Hi, we need our own painting robot. Customers who spray small housings and furniture parts keep asking for a compact six-axis arm that stands on the booth floor, and the ones we buy in are late and dear. Plan on 400 a year. It has to reach 1,256 mm from the base axis to the wrist centre and carry 5 kg, centred up to 60 mm ahead of the tool face and 60 mm off its axis. Our cabinet outside the booth has six servo channels and gives 200 V and 1.5 kW, so live with that. The base should turn 150° each way, the three big axes should do 160°/s and each wrist axis 300°/s. The gun must tip 90° either way however the wrist is rolled, and repeat within 0.3 mm.

The booth is full of solvent vapour, zone 1, so it has to pass the IEC 60079 rules. Clean dry compressed air is there if you want it. No silicone anywhere, it craters the paint. The tool face is ISO 9409-1-31.5-4-M5, as our guns expect. The arm also carries a valve block (196 x 66 x 53 mm, 1.5 kg) and three small regulators close to the gun, on top of the 5 kg. Three 13 mm hoses come up from the floor. It bolts to a 450 mm square plinth, and two men with a hoist must place it, so keep it under 130 kg complete.

I want to build the arm for under €12,000 without the cabinet. We have lathes, mills, a laser and press brake, welding, a paint line and an assembly hall. Around us are foundries and forges of every sort, plastics and rubber moulders, extruders, gear cutters, printing bureaus and the usual catalogue suppliers.

**Design reasoning**

**1. What the gun asks of the joints**

The worst static case is the arm stretched level. I estimate 25.6 kg beyond the shoulder, centred 0.54 m out, with the payload at 1.22 m.

- J2: (25.6 x 0.54 + 5 x 1.22) x 9.81 = 195 N m.
- J3: (14.5 x 0.18 + 5 x 0.70) x 9.81 = 60 N m.
- J4 and J5: the load lies up to 162 mm from the wrist centre. 5 x 9.81 x 0.162 = 7.9 N m, plus 0.5 for the wrist itself, gives 8.4 N m.
- J6: 5 x 9.81 x 0.06 = 2.9 N m.

**2. Keeping sparks away from the solvent**

Either every motor is explosion-proof, or ordinary motors live in housings kept above booth pressure. The first means six special, heavier motors, three of them out at the elbow. The cost aim decides for catalogue servo motors and purge air.

One air tube ends in the wrist motors' box and one behind the J2 motor. The air flows back through the hollow links to a valve in the base that holds 5 mbar. Apart from the two purge switches and the encoders' 3.6 V backup battery, nothing is live until 10 l/min has flowed for 12 minutes, which is 120 l. Joints are closed by FKM gaskets, O-rings and lip seals, which stand hydrocarbon solvents and contain no silicone. Ketones and acetates swell FKM, so for paints with these the outer seals must change, to FFKM or PTFE.

**3. Where the 1,256 mm comes from**

J2 stands 200 mm ahead of J1, the lower arm is 520 mm, and the forearm is 527 mm along and 98 mm up, so 536 mm: 200 + 520 + 536 = 1,256. With J2 over J1, the two links would have to share all 1,256 mm. The J2 load would rise to about 230 N m, against a drive rated at 240. The offset leaves 45 N m spare.

**4. Three motors behind the elbow, not in the wrist**

A 100 W motor with brake is 134 mm long over its shaft, more than the 131.5 mm of the wrist across its covers. All three lie parallel in a box at the elbow, close to the J3 axis, where they hardly load J3. The price is a tube and a shaft inside the forearm, mitre gears and small belts.

Each motor sits on its own steel plate, which slides 4.5 mm in to slacken its belt and 1 mm out to tension it.

**5. Six drives**

| Axis | Motor and ratio | Needed, N m | Rated / peak, N m | Speed |
|---|---|---|---|---|
| J1 | 400 W, 2 x 60 | acceleration | 120 / 360 | 185°/s |
| J2 | 750 W, 120 | 195 | 240 / 600 | 185°/s |
| J3 | 400 W, 1.5 x 80 | 60 | 82 / 178 | 185°/s |
| J4 | 100 W, 1.6 x 50 | 8.4 | 18 / 44 | 360°/s |
| J5 | 100 W, 50 | 8.4 | 9 / 23 | 410°/s |
| J6 | 100 W, 50 | 2.9 | 3.5 / 8.3 | 500°/s |

J1 and J2 use cycloidal reducers. The others use strain wave units, for low play at low weight. Each reducer's own output bearing carries its link, helped at J5 by a ball bearing on the far side. J1 to J3 turn their motors at 185 / 6 x 120 = 3,700 rpm, and J4 at 360 / 6 x 80 = 4,800 rpm.

J1 and J3 have their motors beside the axis, on a spur pair and a toothed belt. A motor on the axis would be simpler, but would close the hollow centre that the cables need.

Twelve M8 screws hold the lower arm to the J2 reducer. At 17 kN each and a friction of 0.15, the joint holds 12 x 17 x 0.0345 x 0.15 = 1.06 kN m, against a peak of 0.6.

**6. Twelve cables and three turning joints**

Motor and encoder cables stay inside, out of the overspray. At ±360° per metre, J1 needs 170 / 360 = 0.47 m of free cable, and J2 and J3 need 91 / 360 = 0.25 m. Clips on both sides of each joint hold a free loop: a wide U in the base, one turn in the shoulder hub and one turn in the elbow. I estimate the shortest cables at 0.61, 0.32 and 0.31 m.

The paint and air hoses run outside, tied to an eye bolt and strapped to the lower arm. Only four thin gun hoses and a bonding wire cross J4 to J6.

**7. Iron below, aluminium above**

Base and turret are ductile iron: stiff, cheap, and no load on any lifting axis. The 130 kg limit allows it. The links are A356. In iron they would weigh 2.6 times as much, and 9 kg more at the elbow uses up J2's spare 45 N m.

At 400 a year, sand patterns for the seven aluminium castings cost less than seven dies. Sand asks for about 1.5° of draft and 2.5 mm of stock on machined faces. The wrist housing, body, arm and cover are milled from 6061, as they are small and full of seats.

**8. Running into the ends**

Stretched, the arm has about 25.7 kg m² about J1. At full speed that is ½ x 25.7 x 3.23² = 134 J.

- J1: a lug on the turret drives a sliding steel block into a TPU buffer. Over 19 mm the mean force is 7 kN, and the peak is about 14 kN.
- J2: 18 mm thick pads on the turret, changed from outside.
- J3: 5 mm pads on a dog in the elbow joint. They are thin, as the rear cover meets the lower arm about 5° past the range.

The rear end of J2, at 62° from upright, and the upper end of J3 come 3° sooner than the covers alone would ask, range and stop alike. Without that, a full-speed blow would leave about 1 mm of the J2 buffer's travel before the lower arm meets the turret cover, and about 0.1° between the rear cover and the lower arm. Both covers keep vapour from live motors, and two sand castings, each up to 2 mm out, can take up 4 mm. The 3° leave 1 + 92 x 0.052 = 5.8 mm at the J2 pads and about 6 mm at the rear cover's edge, and cost no reach.

These sums leave out a motor that still drives: at J1 it adds up to 360 x 0.19 = 68 J. The travel of all three stops must be worked out with it before release, and the buffers enlarged where it runs out.

**9. Valves close to the gun**

A bent aluminium channel and a 6 mm shelf stand on the elbow and reach over the forearm. On the forearm itself they would roll with J4 and wind up the supply hoses.

**Making**

- Sand cast and milled: base, turret, lower arm, elbow housing, forearm and four covers.
- Milled: wrist housing, body, arm and cover, gun bracket, connector plate; the stop block from plasma-cut steel.
- Turned: caps, forearm hub, adapter, shafts, tool flange, acetal cable tubes, and pulleys with milled teeth.
- Hobbed, hardened and ground: the J1 gear pair in 42CrMo4.
- Laser cut: lids, motor plates, shelf; the hatch is also rolled, the valve bracket bent.
- Cut on steel-rule dies: gaskets and wiper. Sawn from bar: buffers. Etched and fitted with parts: the battery board.
- Bought: motors, reducers, mitre gears, bearings, belts, seals, connectors, valves and gun.

**Assembly and service**

1. Base: power connector with its made-up harness, J1 reducer, stop block, buffers and gear.
2. Lower the turret on and bolt it down; add cable tube, clips, J1 motor and turret cover.
3. Hold the lower arm between the cheeks, push in the J2 reducer, then adapter and motor.
4. J3 reducer, motor and belt; then the elbow housing.
5. J4 reducer, hub, forearm, wrist housing and drive shafts; then each wrist belt with its motor.
6. J5 reducer, wrist body with J6 and flange, wrist belt.
7. Other covers, battery and board; leak test; shelf, gun and hoses.

Once the drive tube and shaft are out, the forearm comes off with four screws at each end. The wrist motors come out at the rear, with the cover off.

**Check against the brief**

- Reach 1,256 mm: met.
- 5 kg at the stated offsets: to be tested. Static torque is within the other ratings, but isn't shown for J5: it needs 8.4 of 9 N m before the drag of seals and gun hoses. That must be measured, and above 0.6 N m J5 needs a larger reducer.
- Base turn: ±170° for the joint and its inner cables; the outer hoses need slack from the floor, to be tested.
- Speeds: to be tested. The rated 185°/s and at least 360°/s ask up to 4,800 rpm of the motors.
- Gun tip of 90° at any roll: to be tested with the hoses on; I estimate ±100°. The full ±145° is free with J4 and J6 at zero.
- Repeat within 0.3 mm: to be tested.
- Six channels and 200 V: met. 1.5 kW: would be exceeded with all joints at full speed. Under the loads above and with J1 at rated torque, they ask about 1.35 kW before losses, and with reducers at about 80% that is 1.35 / 0.8 = 1.7 kW. So the controller holds their sum to 1.5 kW, and slows the joints together where they would ask for more; whether the asked speeds can then be had all at once is to be tested.
- IEC 60079: to be tested, with purge time, leakage and the live battery circuit, which must be shown intrinsically safe with its encoders.
- No silicone: met in gaskets and shaft seals; greases, liquid gasket and the seals inside bought units are to be specified and tested.
- Tool face: met in pattern and diameters (four M5 on 31.5 mm, 40 mm outside, 20 mm recess), with a dowel pressed into the pin hole. Valve block and regulators: met, they fit the shelf, 308 mm long and 106 mm wide at the block, and are in the loads above.
- Plinth: met, the foot is 400 mm across, on 450.
- Mass: met, 113.5 of 130 kg with shelf and gun; three M12 threads in the foot take eye bolts for the hoist.
- €12,000: not costed; quotes for the bought units and castings must be had and added up. Catalogue motors, sand castings and iron serve it.

Weak spots, still open:

- The cables bend to about 3.6 times their diameter, where moving robot cable is usually allowed 7.5 or more. The loops must be widened, or a cable found whose maker allows it, and then pass a life test.
- After a full-speed blow on J3, the elbow must come off to change the pad.
- Full turns of J4 and J6 wind up the gun's hoses, and a torn paint hose or bonding wire could start a fire. The controller therefore arrives with both axes limited to what a winding test allows, and the installer can only narrow that. The test is still to be done; the ±190° and ±360° in the model are the joints' own.

No arm leaves for a booth before the J4 and J6 limits and the power limit are set in its controller.

design.py (build123d, millimetres) builds the pieces and their assembly, and ends with product, the parts list, where each made piece names the folder of its shop programs. Its other words: bodies: what moves as one, the first standing still; joins: how the copies of a body hold; joints: a tree, each at 0 in the pose drawn; flexible: thin and springy; stops: copies that meet at the end of a range; couples: gears, screws, belts and cables; cables: drawn only; order: each copy with the way it comes from, and how far; show: about six seconds of the product at work; stands: false if it is held, hung or bolted down; mounted: what a wall, door or bench holds; in_place: wound, tied or threaded where it sits; yearly: how many are made in a year; spec: the ratings, loads, sizes and flows of such a product; drives: what moves each axis; tools: tool points with their payload. Part 1 of 6:

FILE: design.py
"""Six-axis painting robot: 1,256 mm reach, 5 kg payload, pressurised housings, with valve shelf and spray gun."""

import math
from functools import cache
from typing import NamedTuple

from build123d import *


X, Y, Z = Vector(1, 0, 0), Vector(0, 1, 0), Vector(0, 0, 1)

# ---- Axes. The arm reaches along +y; J2 and J3 lie along x.
SHOULDER_AHEAD, SHOULDER_HEIGHT = 200, 247  # J1 to J2
ARM_LENGTH = 520  # J2 to J3
FOREARM_RISE, FOREARM_LENGTH = 98, 527  # J3 to J4, and along J4 to the wrist centre
FLANGE_AHEAD = 90  # wrist centre to the tool face
LEAN, DIP = 40, 8  # as it stands: lower arm back from upright, forearm down from level
TURN, WRIST_SWING = 170, 145  # J1 and J5, each way
J2_RANGE = (-120 - LEAN, 62 - LEAN)  # the rear end of J2 and the upper end of J3 leave about 6 mm to the covers after a full-speed blow, as castings vary
J3_RANGE = (LEAN + DIP - 85, LEAN + DIP + 97)

# ---- Castings and seals
STOCK = 2.5  # on faces that are machined
DRAFT = 1.5
SLIM_DRAFT = 1
BLEND = 6
COVER_WALL, COVER_FLANGE = 4.5, 8
GASKET_SHEET, GASKET = 1, 0.8  # as cut, and squeezed
LEAD_IN = 0.5
PLAY = 0.05  # between the parts of a bought unit that turn
SLIP = 0.04  # off a spigot that is pushed in by hand
PRESS = 0.04  # a side, on a cap or tube that is pressed in
LIP = 0.3  # by which the lip of a seal is smaller than its shaft, a side
FLAT = 0.4  # off a shaft, under a set screw
BELT_TAKE_UP = 2  # each way, for the J3 motor, which slides to tension its belt
O_RING_CORD, O_RING_GROOVE, O_RING_DEPTH = 2, 2.65, 1.5
BOND = 0.02  # play of a bearing ring that is slid home by hand
WEAR_SLEEVE = 0.25  # wall of the hard sleeve on an aluminium journal, under a lip seal
ZERO_PIN, J2_ZERO_ANGLE, J4_ZERO_ANGLE = (3, 4), -20, 70  # diameter and depth of the holes for the setting gauge, and where those of J2 and J4 lie
WASHER_T, SMALL_WASHER_T, SEAL_WASHER_T, LUG_T = 1.6, 0.8, 0.5, 0.8
TOOTHED = {4: (4.3, 8, 0.5), 5: (5.3, 10, 0.6)}  # DIN 6798 A washers, which bite through paint and anodising: bore, outside, thickness
TIGHT = 0.01  # off the seat of a bearing or a dowel
EASE = 0.1  # on the two large seats of the J1 reducer

# ---- Base
FOOT_D, FOOT_T = 400, 22
FOOT_BEVEL = 1.5  # cast on the lower edge of the foot
ANCHOR_PCD, ANCHOR_D, ANCHOR_ANGLES, FOOT_DOWEL_D = 350, 18, (30, 150, 210, 330), 12
LIFTING_PCD, LIFTING_ANGLES, LIFTING_THREAD = 362, (42, 168, 318), 12  # round the centre of mass, for three eye bolts that come out once it is anchored
BASE_PLAN = [(62, -190, 14), (126, -100, 14), (126, 90, 14), (52, 165, 14), (-52, 165, 14), (-126, 90, 14), (-126, -100, 14), (-62, -190, 14)]
BASE_EAVES, BASE_TOP, BASE_TOP_R, BASE_WALL = 114, 130, 120, 16
J1_LEDGE, J1_LEDGE_T, J1_WELL_D, J1_RING_D = 84, 22, 184, 220
SUMP_D, SUMP_RECESS_D, SUMP_RECESS, PLATE_T = 200, 240, 9, 3  # opening underneath
CONNECTOR_PLATE_T, FACET_CUT, PANEL_OPENING = 6, 1.5, (-36, 36, -29, 29, 8)  # the facets are milled flat under their gaskets
BATTERY_OPENING = (-19, 19, -28, 28, 5)
BOARD_WINDOW = (-37, 37, -30, 30, 5.5)  # milled where the board stands in it
WIPER_T, SEAL_RING_T = 1.5, 2

# ---- Turret
DRUM_R, DRUM_BOTTOM, DRUM_RIM, DRUM_WALL, DRUM_FLOOR = 105, 132, 225, 11, 150
RIM_R, RIM_T, HUB_BOSS_D, GEAR_ROOM_D, GEAR_ROOM_TOP = 89, 15, 162, 78, 134
COVER_TOP, COVER_STEP, COVER_STEP_X, COVER_NOSE, COVER_SLOPE = 282, 265, 64, 229, 19.5
COVER_SCREW_R, COVER_SCREW_ANGLES = 97, (-162, -126, -90, -58, -35, 12, 50, 130, 165)
EYE_BOLT_AT, EYE_BOLT_THREAD = (80, -6), 15  # it carries the hoses only
NIPPLE_HEIGHT, NIPPLE_ANGLE, GREASE_THREAD = 198, 22, 6
GREASE_IN, GREASE_OUT = (28, -10), (-28, -8)  # in the floor over the J1 gears
PILOT_DEPTH, PINION_ROOM_D, GEAR_O_RING = 4, 38, 145  # under the J1 motor's pilot the bore is narrower, and stays inside the O-ring on the reducer's face
SCREW_RELIEF = (138.2, 9)  # of the right barrel's mouth, so that the cap's O-ring passes the screw holes untouched
PRY_NOTCH, PRY_DEPTH, PRY_ANGLES = (73, 92, -7, 7, 5.5), 2.5, (85, 265)  # under the cap's rim
HATCH_SEAT_R, HATCH_T, HATCH_HALF, HATCH_FROM, HATCH_TO = 102, 1.5, 32, 136, 214
LEFT_BARREL_R, LEFT_END, LEFT_SEAT, LEFT_CHEEK = 82, -150, -101, -89
RIGHT_BARREL_R, RIGHT_CHEEK, RIGHT_SEAT, RIGHT_END = 80, 19, 27, 62
BARREL_BORE, SLEEVE_D, MOTOR_COVER_END, CAP_END = 136, 90, -253, 73
DUCT_FROM, DUCT_TO, NECK_TOP = 186, 214, 222
ADAPTER_T = 10

# ---- Lower arm: z runs from J2 to J3
ARM_LEFT, ARM_RIGHT, ARM_PARTING, ARM_WALL, HUB_R = -86, 16, -38, 6, 80
ARM_ROWS = [(0, 54, 12), (60, 50, 13), (120, 48.8, 15), (200, 48.5, 17), (330, 48, 17), (420, 48, 14), (500, 48, 12)]  # z, half depth, corner radius
HUB_WEB, HUB_SEAL = -39, (SLEEVE_D, 105, 6)
ELBOW_R, HEAD_LEFT, HEAD_LAND, J3_SEAT = 68, -39, 26, 4
LOBE_HALF, LOBE_END, LOBE_FACE, BELT_COVER_FACE = 46, 366, 54, 68
J3_CENTRES, J3_MOTOR_SEAT = 112.1, 18  # belt 375-5M
MOTOR_PAD, MOTOR_PAD_FACE, MOTOR_WAY, PLUG_ROOM = 82, -97, 63, 26  # a pad 12 proud, round a stock motor and the room for its plugs
NUT_BAR_WIDTH, NUT_T = 10, 4  # tapped steel that slides with a motor
STRAP_AT = 318

# ---- Elbow: y runs along the forearm from J3
LUG_LEFT, LUG_RIGHT, LUG_WEB, ELBOW_CAP_END = -96, -42, -54, -117
BOX_LEFT, BOX_RIGHT, BOX_BOTTOM, BOX_TOP, BOX_WALL, BOX_DRAFT = -90, 20, 69, 162, 4, 1.2
BOX_END, BOX_SEAM, PULLEY_ROOM, J4_SEAT, NOSE_END = -100, -25, 65, 95, 123
ELBOW_ROWS = [  # y, left, right, bottom, top, corner radii: top right, top left, bottom left, bottom right
    (BOX_SEAM - STOCK, BOX_LEFT, BOX_RIGHT, BOX_BOTTOM, BOX_TOP, 8, 8, 8, 8),
    (30, BOX_LEFT, BOX_RIGHT, BOX_BOTTOM, BOX_TOP, 8, 8, 8, 8),
    (62, BOX_LEFT, 33, 62, BOX_TOP, 16, 8, 12, 22),
    (90, -88, 48, 51, 159.5, 26, 12, 30, 42),
    (110, -66, 50, 49, 153, 28, 22, 42, 46),
    (NOSE_END + STOCK, -51, 50, 49, 152, 28, 28, 46, 46)]
WINDOW_FACE, WINDOW_AT, WINDOW_HALF, SHELF_PAD, SHELF_PAD_LEFT = -97, (71, 129), 15, 150, -49  # the window looks at the J4 motor's pulley
J4_CENTRES, J5_CENTRES, J6_CENTRES, LOW_MOTOR, HIGH_MOTORS = 73, 43.5, 37.5, 94.8, 135.8  # each wrist motor from J4, for belts 264-3M, 147-3M and 135-3M, and their heights
J4_MOTOR_AT, J5_MOTOR_AT, J6_MOTOR_AT = ((-math.sqrt(c ** 2 - (z - FOREARM_RISE) ** 2), z) for c, z in ((J4_CENTRES, HIGH_MOTORS), (J5_CENTRES, HIGH_MOTORS), (J6_CENTRES, LOW_MOTOR)))
J6_BELT, J5_BELT, J4_BELT = 46, 61, 76  # y where each begins
J6_FLANGE_AT, J5_FLANGE_AT, J4_FLANGE_AT = 36, 44, 59  # y of each motor's flange: no belt pulls more than 21 out on its shaft
MOTOR_PLATE_T, MOTOR_PLATE_HALF, BOSS_T, SLACK, TAKE_UP = 4, 20.3, 11, 4.5, 1  # each motor's plate slides in to slacken its belt, and out to tension it
MOTOR_ROOM = [  # x, z, radius: milled clear for the motors, past the bosses of the rear cover's screws
    (-59.7, 73.6, 5.2), (-10.4, 73.6, 5.2), (-10.4, 78.9), (10.6, 78.9, 5.2), (10.6, 157.8, 5.2), (-84.4, 156.6, 5.2), (-84.4, 101.4, 5.2), (-80.8, 98), (-80.8, 78.9, 5.2), (-59.7, 78.9)]
J4_BOSS, J5_BOSS, J6_BOSS = (-95, -54, 103, 113), (-1, 40, 117, 170), (-95, -62, 60, 100)  # x and z, from and to: the plates are screwed to them
PULLEY_RECESS = (34, 91)  # in the front wall, so that the J4 belt passes the end of its motor's pulley: diameter, up to y
REAR_SCREW_ROWS, EAR_X, EAR_R = (92, 136), -93.5, 5.5  # the upper left screw stands on an ear, clear of the J4 motor
NOSE_BORE, SEAL_SEAT_D = 82, 70

# ---- Forearm: y runs along J4, from abreast of J3
FOREARM_FROM, FOREARM_TO, ROOT_R, TIP_R, FOREARM_WALL = 134, 420, 49, 44, 5
FOREARM_ROWS = [(145, 38, 38, 33), (185, 38, 38, 20), (280, 36, 37, 17), (380, 34, 33, 16), (408, 34, 32, 22)]  # y, half width, half height, corner radius
ROOT_SPIGOT, TIP_SPIGOT, SPIGOT_LENGTH, HUB_FACE = 66, 60, 12, 135
ROOT_FLANGE, TIP_FLANGE, ROOT_PCD, TIP_PCD = 11, 19, 87, 77  # each end is pushed onto a spigot with an O-ring, clocked by a dowel and bolted along J4
FOREARM_DOWEL, DOWEL_ANGLE, HEAD_SEAT = (4, 10), 45, (40, 8)  # a disc cutter of that diameter and width makes the seats of the screws' heads

# ---- Wrist: about the wrist centre
TONGUE_R, NECK_HALF, TONGUE_LEFT, TONGUE_RIGHT, DRUM_FACE, NOSE_FLAT = 30, 13, -28, 18, -38, 26
WEDGE_TIP, WEDGE_HALF, WEDGE_FOOT = -78, 21, -101
CROSS_CENTRES, BODY_NOSE_R, BODY_HALF, BODY_FRONT = 45, 11.8, 26, 70
BODY_LEFT, BODY_CHEEK, BODY_RIGHT, WRIST_COVER_FACE = -27, 19.5, 36, 62
WRIST_ARM_FACE, WRIST_ARM_SKIRT, WRIST_ARM_WEB, WRIST_ARM_R = -68, -39, -61, 38.5
TRUNNION_SEAT, CROSS_BEARINGS, WRIST_BELT = 26, (16, 26), 44  # x where each begins
IDLER_RISE, IDLER_THROW = 8.7, 2  # the idler on the back of belt 156-3M, and its eccentric
TRUNNION_SEAL, SKIRT_SEAL, MITRE_ROOM, GEAR_CAP_T = (22, 30, 4), (68, 74, 4), 19, 6  # seals: shaft, seat, width
CROSS_SEAL, GREASE_PORT_AT, GREASE_PORT_DEPTH = (6, 12, 3), 49.5, 12.5  # a seal on each cross shaft keeps the grease from the belt; the ports of the J6 room open outward, at that y
COVER_SCALLOP_R, COVER_SCALLOP_ANGLES = 21.5, (145, 215)  # the wrist cover's two rear screws
TUBE_D, TUBE_BORE, TUBE_END_D, SHAFT_D, JOURNAL_D = 16, 9, 12, 8, 6
TUBE_BEARING, NOSE_PLUG_D, NOSE_PLUG_PRESS, MILL_R = -27, 28, 0.05, 7.5
FLANGE_D, FLANGE_T, FLANGE_PCD, FLANGE_RECESS, FLANGE_PIN = 40, 10, 31.5, 20, 5  # ISO 9409-1-31.5-4-M5

# ---- Shelf and gun
BRACKET_T, BRACKET_HALF, BRACKET_LEG, BRACKET_FROM, BRACKET_LEGS_FROM, BRACKET_TO = 2.5, 54, 112, 92, 127, 412
SHELF_T, SHELF_RIGHT, SHELF_WING, SHELF_TO = 6, 76, 102, 400
VALVE_BOX, VALVE_BOX_AT, REGULATORS_AT = (66, 196, 53), (36, 222), [(88, y) for y in (325, 355, 385)]
GUN_PLATE_T, GUN_AT = 10, (68, -32)
HOSE_D = 13
COIL_AT, COIL_R, COIL_PITCH, COIL_TILT = (95, 122, 54), 30, 14, 40  # the turn of spare hose over the gun

# ---- End stops, with buffers of polyurethane 64 D, just past the controller's range
OVERRUN, BUFFER_GRIP = 0.5, 0.2
# J1: a lug on the turret meets the nose of a curved block, and drives the block along its channel in the base into a buffer. The stretched arm's 134 J go into 19 mm, at 14 kN.
J1_LUG_HALF, J1_LUG_R, COLLAR_D, COLLAR_FROM, STOP_FILLET = 5, 90.5, 182, 129, 2.1  # the lug's half angle and reach; the wiper runs on a collar above it
STOP_NOSE_R, CHANNEL_R, CHANNEL_FLOOR, STOP_BLOCK_HALF, STOP_PLAY = 82, 107, 107.5, 60, 0.3
STOP_GUIDE, STOP_GUIDE_ANGLE, STOP_STROKE = (4.3, 6, 20), 38, 12.5  # two sleeves stand in slots of the block, which are so many degrees long each way
J1_BUFFER_HALF = 15  # degrees; a buffer is as wide as the block and as high as the sleeves
# J2: lugs on the lower arm meet a pad on each side of a lug on the turret. The stretched arm's 84 J go into 5.5 mm, at 28 kN; the arm has 11 mm before it meets the turret cover.
J2_STOP_R, J2_STOP_X, J2_STOP_SPREAD, J2_OVERRUN = 92, -61, 26, 1  # the middle of a pad's face, and how many degrees it lies from the middle of the lug
J2_BUFFER, BUFFER_PEG, PEG_PITCH, J2_LUG_R = (18, 42, 18), (6, 16), 22, 101  # a pad: wide, long, thick
# J3: a dog cast on the elbow housing has a pad on each end, and runs between two lugs in the head of the lower arm.
J3_STOP_R, J3_STOP_SPREAD, J3_PAD_LEAN = 52, 32, 15  # the middle of a pad, how many degrees it lies from the middle of the dog, and how many it leans from the radius
J3_BUFFER, J3_STOP_END, DOG_FILLET = (14, 25, 5), -15, 1.5  # a pad: wide, long, thick; the dog's tip, and the radius at the foot of its milled ends
DOG_FACE_ROOM, LUG_FACE_ROOM = 11, 7  # for the cutter, in front of each milled face
J2_LUG_ANGLE = (J2_RANGE[1] - J2_RANGE[0]) / 2 + J2_OVERRUN + J2_STOP_SPREAD - 90  # where the lower arm takes each stop, from its y
J3_LUG_ANGLE = (J3_RANGE[1] - J3_RANGE[0]) / 2 + OVERRUN + J3_STOP_SPREAD - 90
J2_STOP_ANGLE, J3_STOP_ANGLE = 270 + LEAN + sum(J2_RANGE) / 2, 270 + LEAN + DIP - sum(J3_RANGE) / 2

# ---- Harness: cushioned clips grip it on both sides of J1, J2 and J3, and between them a free loop takes the joint's twist
CLIP_WIDTH, CLIP_WALL, CLIP_FOOT, CLIP_REACH = 12, 2, 1.6, 5.5  # the screw stands so far from the loop
LONG_POST, SHORT_POST, POST_FLATS, POST_THREAD = 30, 15, 7, 6  # spacers M4 that carry a clip or the guard
GUARD_T, GUARD_FROM, GUARD_HALF, GUARD_WAY = 3, 433, (27, 33), (-19, 9, 444, 474, 5)  # between the harness and the J3 belt and pulley
J1_LOOP = [(53, -110, 48), (-11, -153, 45), (-71, -124, 42), (-95, -49, 38), (-78, 26, 25), (-37, 36, 21), (-4, 11, 40)]  # a wide U under the reducer, from the harness clip to the axis
J2_LOOP = [(34, -10, -1), (11, 2, 20), (-13, -19, 35), (-23, -54, 14), (-20, -44, -35), (-16, 15, -37), (-14, 45, 17)]  # through the sleeve and once round the hub, as the lower arm sees it
J3_LOOP = [(-58, 3, 4), (-79, -9, 17), (-96, -31, 9), (-103, -34, -17), (-97, 3, -38), (-85, 24, -19)]  # once round the elbow's lug, under its cap
LOOP_STEP = 18  # between the points of a cable in a loop

# ---- Gears and pulleys
J1_MODULE, J1_TEETH, J1_GEAR_FROM, J1_GEAR_WIDTH = 1.25, (27, 54), 120, 12
J1_CENTRES = J1_MODULE * sum(J1_TEETH) / 2
J4_TEETH, J4_FLANGE, J4_HUB_D = (30, 48), 3, 31
BACKLASH = 0.06  # of the module, on each wheel
J3_TEETH, J3_BELT, J3_PULLEY_WIDTH = (24, 36), 28, 12
WRIST_TEETH, PULLEY_WIDTH, PULLEY_HUB_D = 20, 7, 21
BELT_FORMS = {5: (0.57, 3.2, 2.2), 3: (0.38, 1.8, 1.3)}  # HTD pitch: pitch line above the tips, groove width, groove depth
GROOVE_FLARE = 12
PILOT = 1.5  # depth of the recess that centres a wheel
J1_TUBE, J3_TUBE = (34.4, 29), (28, 24.5)  # cable tubes: outside, bore
TUBE_SEAL = (34, 56, 7)  # under the J1 reducer's hollow input, it keeps the grease out of the base

# ---- Battery board
BOARD, BOARD_HOLES, STANDOFF = (66, 52, 1.6), [(u, v) for u in (-29, 29) for v in (-22, 22)], 10
ENCODER_PLUGS = [(u, v) for v in (20, 11.5) for u in (-17, 0, 17)]
TRUNK_PLUG, BATTERY_PLUGS = (14, 1), [(-26, 1), (-18, 1)]

# ---- Standard parts
PITCH = {3: 0.5, 4: 0.7, 5: 0.8, 6: 1, 8: 1.25, 10: 1, 12: 1.75}
CLEARANCE = {3: 3.4, 4: 4.5, 5: 5.5, 6: 6.6, 8: 9}
HEAD = {3: 5.5, 4: 7, 5: 8.5, 6: 10, 8: 13}
COUNTERBORE = {3: 6.5, 4: 8, 5: 10, 6: 11, 8: 15}
HEX_KEY = {3: 2.5, 4: 3, 5: 4, 6: 5, 8: 6}
SMALL_KEY = {3: 2, 4: 2.5, 5: 3}
BEARINGS = {"686": (6, 13, 5), "MR128": (8, 12, 3.5), "63800": (10, 19, 7), "6802": (15, 24, 5), "6804": (20, 32, 7)}
SEATS = {name: outside - TIGHT for name, (_, outside, _) in BEARINGS.items()}
KEYS = {14: (5, 16, 2.3), 19: (6, 20, 2.8)}  # DIN 6885, by shaft: width, length, depth in the hub


class Motor(NamedTuple):
    """AC servo motor with brake and absolute encoder; the flange's face is at z = 0, the shaft points up."""
    name: str
    grams: int
    side: float
    length: float
    flange_t: float
    pilot_d: float
    pcd: float
    screw: int
    angles: tuple
    shaft_d: float
    shaft_length: float


class Reducer(NamedTuple):
    """Reducer with its own output bearing; the case's flange stands on z = 0, the output looks up."""
    name: str
    grams: int
    ratio: int
    flange_d: float
    flange_t: float
    pcd: float
    screw: int
    angles: tuple
    pilot_d: float
    pilot_length: float
    body_d: float
    length: float
    out_d: float
    out_length: float
    out_pcd: float
    out_screw: int
    out_angles: tuple
    in_d: float
    in_from: float
    in_to: float = 0  # where an input that comes through the output ends
    hollow: float = 0
    in_pcd: float = 0
    in_screw: int = 0


class Mitre(NamedTuple):
    """Stock mitre gear; the apex is at the origin, the hub points up."""
    module: float
    teeth: int
    face: float
    bore: float
    hub_d: float
    mounting: float


def evenly(count, start=0):
    return tuple(start + 360 * k / count for k in range(count))


# The motors, reducers and mitre gears; the reducers come greased and with their own lip seals
MOTOR_750 = Motor("AC servo motor 200 V 750 W 2.39 N m, 24 V brake, absolute encoder, sealed shaft", 3100, 80, 122, 8, 70, 90, 6, evenly(4, 45), 19, 35)
MOTOR_400 = Motor("AC servo motor 200 V 400 W 1.27 N m, 24 V brake, absolute encoder, sealed shaft", 1700, 60, 113, 7, 50, 70, 5, evenly(4, 45), 14, 30)
MOTOR_100 = Motor("AC servo motor 200 V 100 W 0.32 N m, 24 V brake, absolute encoder, shaft 8 x 25 with flat", 700, 40, 109, 5, 30, 46, 4, evenly(2, 135), 8, 25)
J1_UNIT = Reducer("hollow cycloidal reducer size 27, 60:1, angular contact bearings", 8500, 60, 181, 14, 171, 6, evenly(12, 15), 160, 26, 158, 34, 150, 22, 124, 8, tuple(range(-30, 211, 30)), 56, -18, 37.5, 36, 46, 4)
J2_UNIT = Reducer("cycloidal reducer size 25, 120:1, angular contact bearings", 3800, 120, 133, 12, 123, 5, evenly(12, 15), 0, 0, 113, 62, 94, 20, 69, 8, evenly(12), 32, 1)
J3_UNIT = Reducer("hollow strain wave reducer size 25, 80:1, crossed roller bearing", 2100, 80, 110, 10, 100, 4, evenly(12, 15), 0, 0, 86, 58, 80, 18, 64, 6, evenly(8, 22.5), 48, -12, 0, 29, 39, 3)
J4_UNIT = Reducer("hollow strain wave reducer size 17, 50:1, crossed roller bearing", 900, 50, 80, 8, 71, 4, evenly(8, 22.5), 56, 7, 62, 32, 58, 14, 42, 4, evenly(6), 36, -10.5, 0, 19, 28, 3)
J5_UNIT = Reducer("strain wave reducer size 14, 50:1, crossed roller bearing, input shaft with flat", 450, 50, 68, 6, 60, 3, evenly(6), 48, 8, 52, 18, 46, 12, 32, 4, evenly(6), 12, -28)
J6_UNIT = Reducer("strain wave reducer size 11, 50:1, crossed roller bearing, input shaft with cross hole", 170, 50, 52, 5, 45, 3, evenly(4, 45), 34, 9, 38, 10, 32, 8, 14, 3, evenly(6), 6, -19)
LARGE_MITRE, SMALL_MITRE = Mitre(1, 25, 4.5, SEATS["MR128"], 19, 21), Mitre(0.8, 20, 3.5, JOURNAL_D, 12, 15)
MITRE_SCREW, MITRE_PIN = 2.8, 2  # the set screw or cross pin from the hub's end, and the pin's diameter


# ---------------------------------------------------------------- sketches and places

def tan(degrees):
    return math.tan(math.radians(degrees))


def polar(r, degrees):
    return r * math.cos(math.radians(degrees)), r * math.sin(math.radians(degrees))


def circle(pcd, angles):
    return [polar(pcd / 2, a) for a in angles]


def facing(at, way, toward=None):
    """A plane at a point that looks along way."""
    return Plane(Vector(at), x_dir=toward or (Y if abs(way.X) > 0.9 else X), z_dir=way)


def spots(plane, points):
    return [Plane(plane.from_local_coords(p), plane.x_dir, plane.z_dir) for p in points]


def radial(plane, r, angles):
    """Spots round a cylinder, looking outward."""
    ways = [plane.from_local_coords(polar(1, a)) - plane.origin for a in angles]
    return [Plane(plane.origin + way * r, plane.z_dir, way) for way in ways]


def flipped(planes):
    return [Plane(p.origin, p.x_dir, -p.z_dir) for p in planes]


def across(x):
    """The plane across the arm at x; its sketch coordinates are y and z."""
    return Plane.YZ.offset(x)


def along(y):
    """The plane across the forearm at y; its sketch coordinates are x and z."""
    return Plane.XZ.offset(-y)


def level(z):
    return Plane.XY.offset(z)


def corner_points(corners):
    """For each corner (u, v, size): where the outline leaves the straight, the middle of its arc, and where it joins the next. A negative size is a chamfer."""
    points, out = [Vector(c[0], c[1]) for c in corners], []
    for k, (corner, p) in enumerate(zip(corners, points)):
        size = corner[2] if len(corner) > 2 else 0
        back, on = (points[k - 1] - p).normalized(), (points[(k + 1) % len(points)] - p).normalized()
        half = math.radians(back.get_angle(on)) / 2
        reach = size / math.tan(half) if size > 0 else -size
        out.append((p + back * reach, p + (back + on).normalized() * (size / math.sin(half) - size) if size > 0 else None, p + on * reach))
    return out


def outline(corners):
    """A sketch through corners (u, v), (u, v, radius) or (u, v, -chamfer)."""
    points, edges = corner_points(corners), []
    for (start, middle, end), following in zip(points, points[1:] + points[:1]):
        if (end - start).length > 1e-6:
            edges.append(Edge.make_line(start, end) if middle is None else Edge.make_three_point_arc(start, middle, end))
        if (following[0] - end).length > 1e-6:
            edges.append(Edge.make_line(end, following[0]))
    return Face(Wire(edges))


def inset(corners, by):
    """The corners of an anticlockwise outline, moved inward."""
    points, out = [Vector(c[0], c[1]) for c in corners], []
    for k, (corner, p) in enumerate(zip(corners, points)):
        before, after = (p - points[k - 1]).normalized(), (points[(k + 1) % len(points)] - p).normalized()
        q = p + (Z.cross(before) + Z.cross(after)) * (by / (1 + before.dot(after)))
        radius = corner[2] if len(corner) > 2 else 0
        out.append((q.X, q.Y, radius and max(radius - by * math.copysign(1, before.cross(after).Z), 1)))
    return out


def oblong(u0, u1, v0, v1, radius=0):
    return [(u0, v0, radius), (u1, v0, radius), (u1, v1, radius), (u0, v1, radius)]


def long_hole(d, along_u=0, along_v=0):
    """A hole of diameter d, drawn out so far each way."""
    return outline(oblong(-d / 2 - along_u, d / 2 + along_u, -d / 2 - along_v, d / 2 + along_v, d / 2))


def disc(d, at=(0, 0)):
    return Face(Wire.make_circle(d / 2, Plane((*at, 0))))


def annulus(inside, outside):
    return Face(disc(outside).outer_wire(), [disc(inside).outer_wire()])


def sector(inner, outer, middle, half):
    """A piece of a ring, so many degrees to each side of an angle."""
    near, far = ([Vector(polar(r, middle + way * half)) for way in (-1, 0, 1)] for r in (inner, outer))
    return Face(Wire([Edge.make_three_point_arc(*far), Edge.make_line(far[2], near[2]), Edge.make_three_point_arc(*near[::-1]), Edge.make_line(near[0], far[0])]))


def prism(plane, corners, height, draft=0, mode=Mode.ADD):
    """Extrudes an outline from a plane; with draft it narrows on the way."""
    if draft:
        return loft([plane * outline(corners), plane.offset(height) * outline(inset(corners, abs(height) * tan(draft)))], ruled=True, mode=mode)
    return extrude(plane * outline(corners), height, dir=plane.z_dir, mode=mode)


def turned(profile, plane=Plane.XY, mode=Mode.ADD):
    """Revolves a profile of corners (radius, height) about a plane's normal."""
    return revolve(plane.location * (Plane.XZ * outline(profile)), Axis(plane.origin, plane.z_dir), mode=mode)


def rod(plane, d, start, end, mode=Mode.ADD):
    return extrude(plane.offset(start) * disc(d), end - start, dir=plane.z_dir, mode=mode)


def flowing(rows, count):
    """Rows at even steps, on curves that pass through the given rows and never overshoot them."""
    rates = [[(v - u) / (b[0] - a[0]) for u, v in zip(a, b)] for a, b in zip(rows, rows[1:])]
    slopes = [rates[0], *([2 * p * q / (p + q) if p * q > 0 else 0 for p, q in zip(a, b)] for a, b in zip(rates, rates[1:])), rates[-1]]
    out = []
    for i in range(count):
        s = rows[0][0] + (rows[-1][0] - rows[0][0]) * i / (count - 1)
        k = max(j for j in range(len(rows) - 1) if rows[j][0] <= s + 1e-9)
        h = rows[k + 1][0] - rows[k][0]
        t = (s - rows[k][0]) / h
        out.append([(1 + 2 * t) * (1 - t) ** 2 * a + t * (1 - t) ** 2 * h * p + t * t * (3 - 2 * t) * b + t * t * (t - 1) * h * q for a, b, p, q in zip(rows[k], rows[k + 1], slopes[k], slopes[k + 1])])
    return out


def cast_section(left, right, bottom, top, radii, parting=0, draft=DRAFT):
    """A link's section: highest at the parting, drafted to both sides, with round corners."""
    a, b = (right - parting) * tan(draft), (parting - left) * tan(draft)
    return [(right, top - a, radii[0]), (parting, top), (left, top - b, radii[1]), (left, bottom + b, radii[2]), (parting, bottom), (right, bottom + a, radii[3])]


def groove(spot, radius, start, end, mode=Mode.SUBTRACT, draft=-DRAFT):
    """The channel in a cover's wall that leads to a screw; it opens toward the spot's x."""
    return prism(spot.offset(start), [(-radius, -radius, radius - 0.3), (30, -radius - 3), (30, radius + 3), (-radius, radius, radius - 0.3)], end - start, draft, mode)


def inside_corners(part):
    """The edges at which two faces of a casting meet in a hollow."""
    sides = {}
    for face in part.faces():
        for edge in face.edges():
            sides.setdefault(edge, []).append(face.normal_at(edge @ 0.5))
    return ShapeList(e for e, (a, *b) in sides.items() if b and a.get_angle(b[0]) > 12 and part.is_inside(e @ 0.5 + (a - b[0]).normalized() * 0.2))


def outward(plane, points):
    """Spots (u, v, angle) whose x points that way out of a cover."""
    return [Plane(plane.from_local_coords((u, v)), plane.from_local_coords(polar(1, a)) - plane.origin, plane.z_dir) for u, v, a in points]


# ---------------------------------------------------------------- machined features

class Cut(NamedTuple):
    """A machined feature: from each spot it goes depth into the metal."""
    kind: str  # face, seat, pocket, drill, ream, tap, counterbore or countersink
    name: str
    spots: list
    d: float
    depth: float
    through: bool = False
    shape: Face = None  # of a pocket
    lead_in: float = 0
    corner: float = 0  # radius at the floor of a pocket


def faced(name, plane, d, above=2 * STOCK):
    return Cut("face", name, [plane.offset(above)], d, above)


def seat(name, plane, d, depth, through=False, lead_in=LEAD_IN):
    return Cut("seat", name, [plane], d, depth, through, None, lead_in)


def pocket(name, plane, shape, depth):
    return Cut("pocket", name, [plane], 0, depth, False, shape)


def zero_hole(joint, spot):
    """One of a pair across a joint: the two pins of a setting gauge enter them when the joint stands at its zero."""
    return Cut("ream", joint + " zero", [spot.offset(0.1)], *ZERO_PIN)


def tap_drill_depth(cut):
    return cut.depth + (0 if cut.through else 2 * PITCH[cut.d])


def cutter(cut):
    """What a feature takes away, below z = 0."""
    r, depth = cut.d / 2, cut.depth
    if cut.kind == "pocket":
        tool = Solid.extrude(cut.shape, (0, 0, -depth))
        return tool.fillet(cut.corner, tool.edges().group_by(Axis.Z)[0]) if cut.corner else tool
    if cut.kind == "countersink":
        profile = [(0, 0), (r, 0), (r / 4, -0.75 * r), (0, -0.75 * r)]
    elif cut.kind == "tap" and not cut.through:
        core, floor = r - PITCH[cut.d] / 2, -tap_drill_depth(cut)
        profile = [(0, 0), (r, 0), (r, -depth), (core, -depth), (core, floor), (0, floor)]
    elif cut.lead_in:
        profile = [(0, 0), (r + cut.lead_in, 0), (r, -cut.lead_in), (r, -depth), (0, -depth)]
    else:
        profile = [(0, 0), (r, 0), (r, -depth), (0, -depth)]
    return Solid.revolve(Plane.XZ * outline(profile), 360, Axis.Z)


def machine(cuts):
    """Takes the features out of the part that is being built."""
    for cut in cuts:
        tool = cutter(cut)
        add([spot.location * tool for spot in cut.spots], mode=Mode.SUBTRACT, clean=False)


def local(place, cuts):
    """Features of a link, as a round piece that stands at place sees them."""
    return [c._replace(spots=[Plane(place.location.inverse() * s.location) for s in c.spots]) for c in cuts]


class Screws(NamedTuple):
    """A set of screws: spots lie on the tapped face and look toward the heads; grip is what they clamp."""
    name: str
    size: int
    length: float
    grip: float
    spots: list
    kind: str = "ISO4762"

    def taps(self, through=0):
        depth = through or math.ceil(2 * (self.length - self.grip + 1.5 * PITCH[self.size])) / 2
        return Cut("tap", self.name + "s", self.spots, self.size, depth, bool(through))

    def holes(self, extra=1):
        return Cut("drill", self.name + "s", [s.offset(self.grip + extra) for s in self.spots], CLEARANCE[self.size], self.grip + 2 * extra, True)

    def sinks(self, depth):
        if self.kind == "ISO10642":
            return Cut("countersink", self.name + "s", [s.offset(self.grip + depth) for s in self.spots], 2.24 * self.size + 2 * depth + 0.04, 0)
        return Cut("counterbore", self.name + "s", [s.offset(self.grip + depth) for s in self.spots], COUNTERBORE[self.size], depth)

    def copies(self, link=Location()):
        return [link * s.offset(self.grip).location * make_screw(self.kind, self.size, self.length) for s in self.spots]

    def washers(self, bore, outside, thickness, link=Location()):
        return [link * s.offset(self.grip - thickness).location * make_washer(bore, outside, thickness) for s in self.spots]


def set_screw_hole(height, bore, hub_d, size, angle=90):
    return Cut("tap", "Set screw", radial(level(height), hub_d / 2, [angle]), size, (hub_d - bore) / 2 + 1, True)


# ---------------------------------------------------------------- where the links and units stand

ARM = Location((0, SHOULDER_AHEAD, SHOULDER_HEIGHT), (LEAN, 0, 0))
ELBOW = ARM * Location((0, 0, ARM_LENGTH), (-LEAN - DIP, 0, 0))
FOREARM = ELBOW * Location((0, 0, FOREARM_RISE))
WRIST = FOREARM * Location((0, FOREARM_LENGTH, 0))


def on_j2(x, way=X):
    return facing((x, SHOULDER_AHEAD, SHOULDER_HEIGHT), way)


def on_j3(x, way=X):
    return facing((x, 0, ARM_LENGTH), way)


def on_j4(y, way=Y):
    return facing((0, y, FOREARM_RISE), way)


def on_x(x, way=X, y=0):
    return facing((x, y, 0), way)


def on_y(y, way=Y):
    return facing((0, y, 0), way)


def base_face(k, share, z):
    """A plane on the k-th facet of the base, a share of the way along it."""
    a, b = (Vector(c[0], c[1], z) for c in (BASE_PLAN[k], BASE_PLAN[k + 1]))
    run = (b - a).normalized()
    out = run.cross(Z)
    return Plane(a + (b - a) * share - out * ((z - FOOT_T) * tan(DRAFT)), run, out + Z * tan(DRAFT))


J3_MOTOR_Z = ARM_LENGTH - J3_CENTRES
J1_AT, J1_MOTOR = level(J1_LEDGE), facing((0, -J1_CENTRES, DRUM_FLOOR), -Z, -X)
J2_AT, J2_MOTOR = on_j2(LEFT_SEAT - J2_UNIT.flange_t), facing((LEFT_SEAT - J2_UNIT.flange_t - ADAPTER_T, SHOULDER_AHEAD, SHOULDER_HEIGHT), X, -Z)
J3_AT, J3_MOTOR = on_j3(J3_SEAT + J3_UNIT.flange_t, -X), facing((J3_MOTOR_SEAT, 0, J3_MOTOR_Z), X, -Z)
J4_AT, J5_AT, J6_AT = on_j4(J4_SEAT), on_x(DRUM_FACE, -X), on_y(BODY_FRONT)
J4_MOTOR, J5_MOTOR, J6_MOTOR = WRIST_MOTORS = [facing((x, y, z), Y) for (x, z), y in ((J4_MOTOR_AT, J4_FLANGE_AT), (J5_MOTOR_AT, J5_FLANGE_AT), (J6_MOTOR_AT, J6_FLANGE_AT))]
J1_OUTPUT, J2_OUTPUT = J1_LEDGE + J1_UNIT.length, J2_AT.origin.X + J2_UNIT.length
J3_OUTPUT, J4_OUTPUT, J5_OUTPUT = J3_AT.origin.X - J3_UNIT.length, J4_SEAT + J4_UNIT.length, DRUM_FACE - J5_UNIT.length
BATTERY_FACE, BOARD_FACE, POWER_FACE, CONNECTOR_FACE = (base_face(*at).offset(-FACET_CUT) for at in ((0, 0.66, 64), (2, 0.5, 68), (3, 0.5, 53), (4, 0.5, 68)))
RATING_FACE, UNDER_LEDGE = base_face(1, 0.5, 60), facing((0, 0, J1_LEDGE - J1_LEDGE_T), -Z)
SUMP_FACE = facing((0, 0, SUMP_RECESS), -Z)
MOTOR_LID_FACE = facing((MOTOR_PAD_FACE, 0, J3_MOTOR_Z), -X)
WINDOW_LID_FACE = facing((WINDOW_FACE, *WINDOW_AT), -X)
TOOL_FACE = on_y(FLANGE_AHEAD)
SHELF_TOP = SHELF_PAD + BRACKET_T + SHELF_T
PANEL_FACE = CONNECTOR_FACE.offset(GASKET + CONNECTOR_PLATE_T)
SOCKETS = {"air": (-17, 20, 10), "switch": (20, 17, 10), "exhaust": (20, -15, 10)}  # on the connector plate: u, v, thread


class Receptacle(NamedTuple):
    """A round connector with a square flange. It is wired on the bench, and its cables go in ahead of it, through its hole."""
    at: Plane
    side: float
    pitch: float
    flange_t: float  # with its gasket
    shell_d: float
    height: float
    rear_d: float
    inside: float
    hole: float

    def screws(self, name, length):
        return Screws(name, 3, length, self.flange_t, spots(self.at, circle(self.pitch * math.sqrt(2), evenly(4, 45))))


POWER = Receptacle(POWER_FACE, 50.8, 39.7, 4, 44.5, 23, 39.7, 18, 42)  # MS3102, shell 28
ENCODERS = Receptacle(spots(PANEL_FACE, [(-17, -11)])[0], 31, 24.6, 2.5, 25.4, 14, 22, 12, 23)  # MIL-DTL-26482, shell 16


class Carrier(NamedTuple):
    """The plate of one wrist motor: its outline and its two screws in x and z, and the way in which it slides to slacken the belt."""
    motor: Plane
    corners: list
    holes: list
    slack: tuple

    def seat(self):
        return along(self.motor.origin.Y + MOTOR_PLATE_T)


def plate_edges(at):
    return [c + way * MOTOR_PLATE_HALF for c in at for way in (-1, 1)]


def wrist_carriers():
    """The J4 plate has its ear below, the J5 plate to the right and the J6 plate to the left."""
    _, right, bottom, top = plate_edges(J4_MOTOR_AT)
    yield Carrier(J4_MOTOR, [(-83, 101.8, 7), (-53.5, 101.8, 4), (-53.5, bottom, 3), (right, bottom, 3), (right, top, 3), (-83, top, 7)], [(-73, 108), (-60, 108)], (1, 0))
    left, _, bottom, top = plate_edges(J5_MOTOR_AT)
    yield Carrier(J5_MOTOR, [(left, bottom, 3), (10, bottom, 3), (10, top, 7), (left, top, 3)], [(4.5, 124), (4.5, 146)], (0, -1))
    left, right, bottom, top = plate_edges(J6_MOTOR_AT)
    yield Carrier(J6_MOTOR, [(left, bottom, 3), (right, bottom, 3), (right, top, 3), (left, top, 3), (left, 100.5, 3), (-79.5, 100.5, 5), (-79.5, 79.5, 5), (left, 79.5, 1)], [(-70, 84.5), (-70, 95.5)], (1, 0))


class Clip(NamedTuple):
    """A cushioned P-clip for a bundle of diameter d. Its screw stands at the plane's origin, and its loop lies on +x and runs along y."""
    d: float
    seat: Plane
    post: float = 0

    def foot(self):
        return self.seat.offset(self.post)

    def middle(self):
        return self.d / 2 + CLIP_WALL + CLIP_REACH, self.d / 2 + CLIP_WALL


def clip_on(d, plane, at, toward, post=0):
    return Clip(d, outward(plane, [(*at, toward)])[0], post)


CARRIERS = list(wrist_carriers())
GUARD_AT = across(HEAD_LAND + SHORT_POST)
GUARD_POSTS = spots(across(HEAD_LAND), [(y, GUARD_FROM + 6) for y in (-12, 12)])
POWER_CLIP, HARNESS_CLIP = clip_on(17, UNDER_LEDGE, (15, -95), -50), clip_on(20, UNDER_LEDGE, polar(87, 30), 30)
LEFT_CLIP, RIGHT_CLIP = clip_on(12, level(DRUM_FLOOR), (-22, 33), 233, LONG_POST), clip_on(17, level(DRUM_FLOOR), (38, 39), 153, LONG_POST)
SLEEVE_CLIP, HUB_CLIP = clip_on(17, on_j2(RIGHT_SEAT + 4), polar(51, 243), 120), clip_on(17, on_x(HUB_WEB), polar(42, 75), 60, SHORT_POST)
GUARD_CLIP, ELBOW_CLIP = clip_on(14, GUARD_AT.offset(GUARD_T), (14.5, ARM_LENGTH - 36), 180), clip_on(14, on_x(LUG_WEB, -X), polar(38, -45), 150, SHORT_POST)


def case_screws(name, unit, at, length, from_behind=False, under=0):
    face = spots(at.offset(unit.flange_t * from_behind), circle(unit.pcd, unit.angles))
    return Screws(name, unit.screw, length, unit.flange_t + under, flipped(face) if from_behind else face)


def output_screws(name, unit, at, length, grip):
    return Screws(name, unit.out_screw, length, grip, spots(at.offset(unit.length), circle(unit.out_pcd, unit.out_angles)))


def input_spots(unit):
    face = spots(level(unit.in_to or unit.in_from), circle(unit.in_pcd, evenly(4, 45)))
    return face if unit.in_to else flipped(face)


def input_screws(name, unit, at, length, grip):
    return Screws(name, unit.in_screw, length, grip, [Plane(at.location * s.location) for s in input_spots(unit)])


def motor_screws(name, motor, ats, length, wall=0):
    return Screws(name, motor.screw, length, motor.flange_t + wall, [s for at in ats for s in flipped(spots(at.offset(wall), circle(motor.pcd, motor.angles)))])


COVER_GRIP, PLATE_GRIP = GASKET + COVER_FLANGE, GASKET + PLATE_T
J1_CASE = case_screws("J1 case screw", J1_UNIT, J1_AT, 25)
J1_OUT = output_screws("J1 output screw", J1_UNIT, J1_AT, 45, DRUM_FLOOR - J1_OUTPUT)
J1_IN = input_screws("J1 gear screw", J1_UNIT, J1_AT, 12, 6)
J1_DRIVE = motor_screws("J1 motor screw", MOTOR_400, [J1_MOTOR], 16)
SEAL_RING_ANGLES = evenly(12, 15)
SEAL_RING = Screws("Seal ring screw", 3, 8, WIPER_T + SEAL_RING_T, spots(level(BASE_TOP), circle(223, SEAL_RING_ANGLES)), "ISO7380")
STOP_R = (J1_WELL_D / 2 + CHANNEL_R) / 2
STOP_SCREWS = Screws("Stop block screw", 4, 30, STOP_GUIDE[2], spots(level(CHANNEL_FLOOR), circle(2 * STOP_R, (270 - STOP_GUIDE_ANGLE, 270 + STOP_GUIDE_ANGLE))), "ISO7380")
BASE_PLUG = Screws("Base plug", 5, 8, 0, [base_face(1, 0.8, 103)], "ISO7380")  # keeps paint out of a spare thread
GREASE_OUTLET = Screws("Grease outlet plug", GREASE_THREAD, 8, 0, [facing((*GREASE_OUT, DRUM_FLOOR), Z)], "ISO4026")
SUMP = Screws("Bottom plate screw", 5, 10, PLATE_GRIP, spots(SUMP_FACE, circle(218, evenly(8, 22.5))), "ISO7380")
PANEL_HOLES = [(u, v) for u in (-40, 0, 40) for v in (-35, 35)]
CONNECTORS = Screws("Connector plate screw", 4, 12, GASKET + CONNECTOR_PLATE_T, spots(CONNECTOR_FACE, PANEL_HOLES), "ISO7380")
BOARD_LID = Screws("Board lid screw", 4, 10, PLATE_GRIP, spots(BOARD_FACE, PANEL_HOLES), "ISO7380")
POWER_SCREWS, ENCODER_SCREWS = POWER.screws("Power connector screw", 12), ENCODERS.screws("Encoder connector screw", 8)
BATTERY = Screws("Battery cover screw", 4, 10, PLATE_GRIP, spots(BATTERY_FACE, [(u, v) for u in (-22, 22) for v in (-31, 31)]), "ISO7380")
BATTERY_HOLDER = Screws("Battery holder screw", 3, 8, PLATE_T + SEAL_WASHER_T, spots(BATTERY_FACE.offset(GASKET), [(0, -14), (0, 14)]), "ISO7380")
BOARD_PLANE = flipped([BOARD_FACE.offset(PLATE_GRIP - STANDOFF)])[0]
BOARD_SCREWS = Screws("Board screw", 3, 5, BOARD[2], spots(BOARD_PLANE, BOARD_HOLES))
EARTH = Screws("Earth screw", 5, 8, LUG_T, [facing((*polar(90, 150), UNDER_LEDGE.origin.Z), -Z, Vector(polar(1, 60)))])
TURRET_COVER = Screws("Turret cover screw", 5, 16, COVER_GRIP, outward(level(DRUM_RIM), [(*polar(COVER_SCREW_R, a), a) for a in COVER_SCREW_ANGLES]))
HATCH = Screws("Hatch screw", 4, 8, GASKET + HATCH_T, [s for z in (HATCH_FROM + 7, HATCH_TO - 10) for s in radial(level(z), HATCH_SEAT_R, (-118, -62))], "ISO7380")

J2_CASE = case_screws("J2 case screw", J2_UNIT, J2_AT, 30, True, ADAPTER_T)
J2_OUT = output_screws("J2 output screw", J2_UNIT, on_x(J2_AT.origin.X), 25, HUB_WEB - J2_OUTPUT + WASHER_T)  # class 12.9 on hardened washers, 17 kN each at least: the dry face holds 1,050 N m
J2_DRIVE = motor_screws("J2 motor screw", MOTOR_750, [J2_MOTOR], 16)
MOTOR_COVER = Screws("Shoulder cover screw", 5, 16, COVER_GRIP, outward(on_j2(LEFT_END, -X), [(*polar(75, a), a) for a in evenly(6)]))
SLEEVE = Screws("Sleeve screw", 4, 10, 4, spots(on_j2(RIGHT_SEAT), circle(102, evenly(4))))
SHOULDER_CAP = Screws("Shoulder cap screw", 4, 16, RIGHT_BARREL_R - 0.7 - SCREW_RELIEF[0] / 2, radial(on_j2(RIGHT_END - 6), SCREW_RELIEF[0] / 2, evenly(3, 60)), "ISO10642")
J3_CASE = case_screws("J3 case screw", J3_UNIT, J3_AT, 20, True)
J3_OUT = output_screws("J3 output screw", J3_UNIT, on_x(J3_AT.origin.X, -X), 20, J3_OUTPUT - LUG_WEB)
J3_IN = input_screws("J3 pulley screw", J3_UNIT, J3_AT, 16, 10)
J3_DRIVE = motor_screws("J3 motor screw", MOTOR_400, [J3_MOTOR], 16, HEAD_LAND - NUT_T - J3_MOTOR_SEAT)
BELT_COVER = Screws("Belt cover screw", 5, 16, COVER_GRIP, outward(on_j3(HEAD_LAND), [(*polar(61, a), a) for a in range(0, 181, 45)] + [(39, -88, 0), (-39, -88, 180), (0, LOBE_END + 6.5 - ARM_LENGTH, 270)]))
MOTOR_LID = Screws("Motor lid screw", 4, 10, PLATE_GRIP, spots(MOTOR_LID_FACE, [(u, v) for u in (-36, 36) for v in (-21, 14, 49)]), "ISO7380")
ELBOW_CAP = Screws("Elbow cap screw", 4, 16, COVER_GRIP, spots(on_x(LUG_LEFT, -X), circle(112, evenly(4, 45))))
BLANKS = Screws("Blanking screw", 5, 6, -1, radial(on_x(LUG_RIGHT - 6), ELBOW_R, (134, 184, 234)), "ISO4026")  # keep paint out of three spare threads
REAR_COVER = Screws("Rear cover screw", 4, 16, COVER_GRIP, outward(along(BOX_SEAM), [
    *((BOX_RIGHT - 4.5, z, 0) for z in REAR_SCREW_ROWS), *((x, z, 180) for x, z in zip((BOX_LEFT + 4.5, EAR_X), REAR_SCREW_ROWS)), *((x, BOX_BOTTOM + 5, 270) for x in (-65, -5))]))
WRIST_DRIVES = motor_screws("Wrist motor screw", MOTOR_100, WRIST_MOTORS, 10)
MOTOR_PLATE = Screws("Motor plate screw", 4, 12, MOTOR_PLATE_T + SMALL_WASHER_T, [s for c in CARRIERS for s in spots(c.seat(), c.holes)])
WINDOW_LID = Screws("Window lid screw", 4, 10, PLATE_GRIP, spots(WINDOW_LID_FACE, [(u * (WINDOW_HALF + 4), v * (WINDOW_HALF + 4)) for u in (-1, 1) for v in (-1, 1)]), "ISO7380")
J4_CASE = case_screws("J4 case screw", J4_UNIT, J4_AT, 16)
J4_OUT = output_screws("J4 output screw", J4_UNIT, on_y(J4_SEAT), 16, HUB_FACE - J4_OUTPUT)
J4_IN = input_screws("J4 pulley screw", J4_UNIT, J4_AT, 8, 3)
ROOT = Screws("Forearm root screw", 5, 20, ROOT_FLANGE, spots(on_y(FOREARM_FROM), circle(ROOT_PCD, evenly(4))))
TIP = Screws("Forearm tip screw", 4, 25, TIP_FLANGE, spots(on_y(FOREARM_TO, -Y), circle(TIP_PCD, evenly(4))))
ROOT_DOWEL, TIP_DOWEL = (spots(face, [polar(pcd / 2 - 2, DOWEL_ANGLE)])[0] for face, pcd in ((on_y(FOREARM_FROM), ROOT_PCD), (on_y(FOREARM_TO, -Y), TIP_PCD)))
J5_CASE = case_screws("J5 case screw", J5_UNIT, J5_AT, 12)
J5_OUT = output_screws("J5 output screw", J5_UNIT, J5_AT, 12, J5_OUTPUT - WRIST_ARM_WEB)
WRIST_ARM = Screws("Wrist arm screw", 4, 20, 12, spots(on_x(BODY_LEFT, -X), [(57, -13), (57, 13)]))
WRIST_DOWEL = on_x(BODY_LEFT, -X, 65)
COVER_SCALLOPS = outward(on_x(BODY_RIGHT), [(*polar(COVER_SCALLOP_R, a), a) for a in COVER_SCALLOP_ANGLES])
WRIST_COVER = Screws("Wrist cover screw", 3, 10, 4, [*COVER_SCALLOPS, *spots(on_x(BODY_RIGHT), [(42, z) for z in (-20, 20)])])
IDLER_AT = facing((BODY_RIGHT, CROSS_CENTRES / 2, IDLER_RISE), X)
IDLER = Screws("Idler screw", 3, 25, WRIST_BELT + PULLEY_WIDTH + 0.5 - BODY_RIGHT, spots(IDLER_AT, [(-IDLER_THROW, 0)]))
HOUSING_GREASE = Screws("J5 grease plug", 5, 6, -0.2, radial(on_x(-5), TONGUE_R, (90, 270)), "ISO4026")  # inlet and outlet of each mitre room
FOLD = 180 - WRIST_SWING
NOSE_APEX = CROSS_CENTRES - BODY_NOSE_R / math.sin(math.radians(FOLD))
BODY_GREASE = Screws("J6 grease plug", 5, 6, -0.2, [facing((0, GREASE_PORT_AT, way * (GREASE_PORT_AT - NOSE_APEX) * tan(FOLD)), Z * way - Y * tan(FOLD)) for way in (1, -1)], "ISO4026")
J6_CASE = case_screws("J6 case screw", J6_UNIT, J6_AT, 10)
J6_OUT = output_screws("Flange screw", J6_UNIT, J6_AT, 6, 2.3)._replace(kind="ISO7380")  # their heads leave 6 mm of the recess free
TOOL = Screws("Gun bracket screw", 5, 12, 4.5, spots(TOOL_FACE, circle(FLANGE_PCD, evenly(4, 45))))
TOOL_PIN = spots(TOOL_FACE, circle(FLANGE_PCD, [270]))[0]
GUN = Screws("Gun screw", 5, 16, GUN_PLATE_T, spots(along(FLANGE_AHEAD + GUN_PLATE_T), [(GUN_AT[0] + u, GUN_AT[1]) for u in (-8, 6)]))
SHELF_SPOTS = outward(level(SHELF_PAD), [(x, y, 90) for x in (18, -18) for y in (99, 111)])
SHELF = Screws("Shelf screw", 5, 18, BRACKET_T + SHELF_T + TOOTHED[5][2], SHELF_SPOTS[:-1])
SHELF_EARTH = SHELF._replace(name="Shelf earth screw", grip=SHELF.grip + LUG_T, spots=SHELF_SPOTS[-1:])  # the fourth also holds a lug
SHELF_HOLES = SHELF._replace(spots=SHELF_SPOTS)
BOX_EARTH = Screws("Valve box earth screw", 5, 8, LUG_T + TOOTHED[5][2], [facing((VALVE_BOX_AT[0] - VALVE_BOX[0] / 2, VALVE_BOX_AT[1] - 30, SHELF_TOP + 16), -X, -Y)])
BONDING = Screws("Bonding screw", 5, 10, LUG_T, [facing((-40, 99, SHELF_PAD), Z, Y)])
GUN_EARTH = Screws("Gun earth screw", 5, 8, LUG_T, [facing((GUN_AT[0] - 15, FLANGE_AHEAD + GUN_PLATE_T + 15, GUN_AT[1] + 14), -X, Z)])
VALVES = Screws("Valve box screw", 5, 16, BRACKET_T + SHELF_T + TOOTHED[5][2], flipped(spots(level(SHELF_TOP), [(VALVE_BOX_AT[0] + u, VALVE_BOX_AT[1] + v) for u in (-24, 4) for v in (-60, 80)])), "ISO7380")
REGULATORS = Screws("Regulator screw", 4, 12, SHELF_T + TOOTHED[4][2], flipped(spots(level(SHELF_TOP), [(x, y + v) for x, y in REGULATORS_AT for v in (-8, 8)])), "ISO7380")
BASE_CLIPS = Screws("Base clip screw", 4, 10, CLIP_FOOT, [POWER_CLIP.foot(), HARNESS_CLIP.foot()])
TURRET_CLIPS = Screws("Turret clip screw", 4, 8, CLIP_FOOT, [LEFT_CLIP.foot(), RIGHT_CLIP.foot()])
SLEEVE_CLIP_SCREW = Screws("Sleeve clip screw", 4, 12, SLEEVE.grip + CLIP_FOOT, [SLEEVE_CLIP.foot().offset(-SLEEVE.grip)])
SLEEVE_HOLES = SLEEVE._replace(spots=SLEEVE.spots + SLEEVE_CLIP_SCREW.spots)
HUB_CLIP_SCREW, ELBOW_CLIP_SCREW = (Screws(f"{name} clip screw", 4, 8, CLIP_FOOT, [clip.foot()]) for name, clip in (("Hub", HUB_CLIP), ("Elbow", ELBOW_CLIP)))
GUARD_CLIP_SCREW = Screws("Guard clip screw", 4, 6, CLIP_FOOT, [GUARD_CLIP.foot()])
GUARD = Screws("Belt guard screw", 4, 10, GUARD_T, [s.offset(SHORT_POST) for s in GUARD_POSTS], "ISO7380")


def post_taps(places, through=0):
    return Cut("tap", "Posts", list(places), 4, through or POST_THREAD + 1.5, bool(through))


# ---------------------------------------------------------------- base

def base_top_corners():
    """The base's top: a near circle, with a side for each facet."""
    ways = [Vector(b[1] - a[1], a[0] - b[0]).normalized() for a, b in zip(BASE_PLAN[-1:] + BASE_PLAN, BASE_PLAN)]
    tips = [(a + b) * (BASE_TOP_R / (1 + a.dot(b))) for a, b in zip(ways, ways[1:] + ways[:1])]
    return [(p.X, p.Y, BASE_TOP_R - 20) for p in tips]


@cache
def base_skin():
    eaves = inset(BASE_PLAN, (BASE_EAVES - FOOT_T) * tan(DRAFT))
    with BuildPart() as skin:
        turned([(0, -STOCK), (FOOT_D / 2 - FOOT_BEVEL - STOCK, -STOCK), (FOOT_D / 2, FOOT_BEVEL), (FOOT_D / 2 - 0.7, FOOT_T, 4), (0, FOOT_T)])
        loft([level(FOOT_T) * outline(BASE_PLAN), level(BASE_EAVES) * outline(eaves), level(BASE_TOP - 1) * outline(base_top_corners())], ruled=True)
        rod(Plane.XY, 2 * BASE_TOP_R - 4, BASE_TOP - 1, BASE_TOP + STOCK)
    return skin.part


@cache
def base_room():
    """The cable room under and round the J1 reducer."""
    under_ledge = J1_LEDGE - J1_LEDGE_T
    with BuildPart() as room:
        prism(level(FOOT_T), [(u, v, 12) for u, v, _ in inset(BASE_PLAN, BASE_WALL)], BASE_EAVES - BASE_WALL - FOOT_T, DRAFT)
        fillet([e for k in (0, -1) for e in room.edges().group_by(Axis.Z)[k]], BLEND)
        prism(level(under_ledge), oblong(-140, 140, -72, 60), BASE_TOP, mode=Mode.SUBTRACT)
        rod(Plane.XY, J1_RING_D, under_ledge, BASE_TOP, Mode.SUBTRACT)
        rod(Plane.XY, SUMP_D, -2 * STOCK, FOOT_T + 1)
        rod(Plane.XY, SUMP_RECESS_D - 2 * STOCK, -2 * STOCK, SUMP_RECESS - STOCK)
        rod(Plane.XY, J1_UNIT.pilot_d - 2 * STOCK, FOOT_T, BASE_TOP)
        rod(Plane.XY, J1_WELL_D - 2 * STOCK, J1_LEDGE + STOCK, BASE_TOP + 2 * STOCK)
        for face, opening in ((CONNECTOR_FACE, PANEL_OPENING), (BOARD_FACE, PANEL_OPENING), (BATTERY_FACE, BATTERY_OPENING)):
            prism(face.offset(FACET_CUT + 2), oblong(*opening), -BASE_WALL - 6)
    return room.part


BUFFER_ANGLES = [270 + way * (STOP_BLOCK_HALF + J1_BUFFER_HALF) for way in (-1, 1)]
BUFFER_REACH, RELIEF_D = CHANNEL_R * tan(J1_BUFFER_HALF), 6.4
CHANNEL_RELIEFS = [Vector(polar(CHANNEL_R, a)) + Vector(polar(BUFFER_REACH - by, a + 90 * way * side)) for a, way in zip(BUFFER_ANGLES, (-1, 1)) for side, by in ((1, RELIEF_D / 2), (-1, 0))]


def buffer_outline(inner):
    """A J1 buffer on +x, mitred to the radii at its ends, so that the load presses it against the channel's wall."""
    return [(r, way * r * tan(J1_BUFFER_HALF)) for r, way in ((inner, -1), (CHANNEL_R, -1), (CHANNEL_R, 1), (inner, 1))]
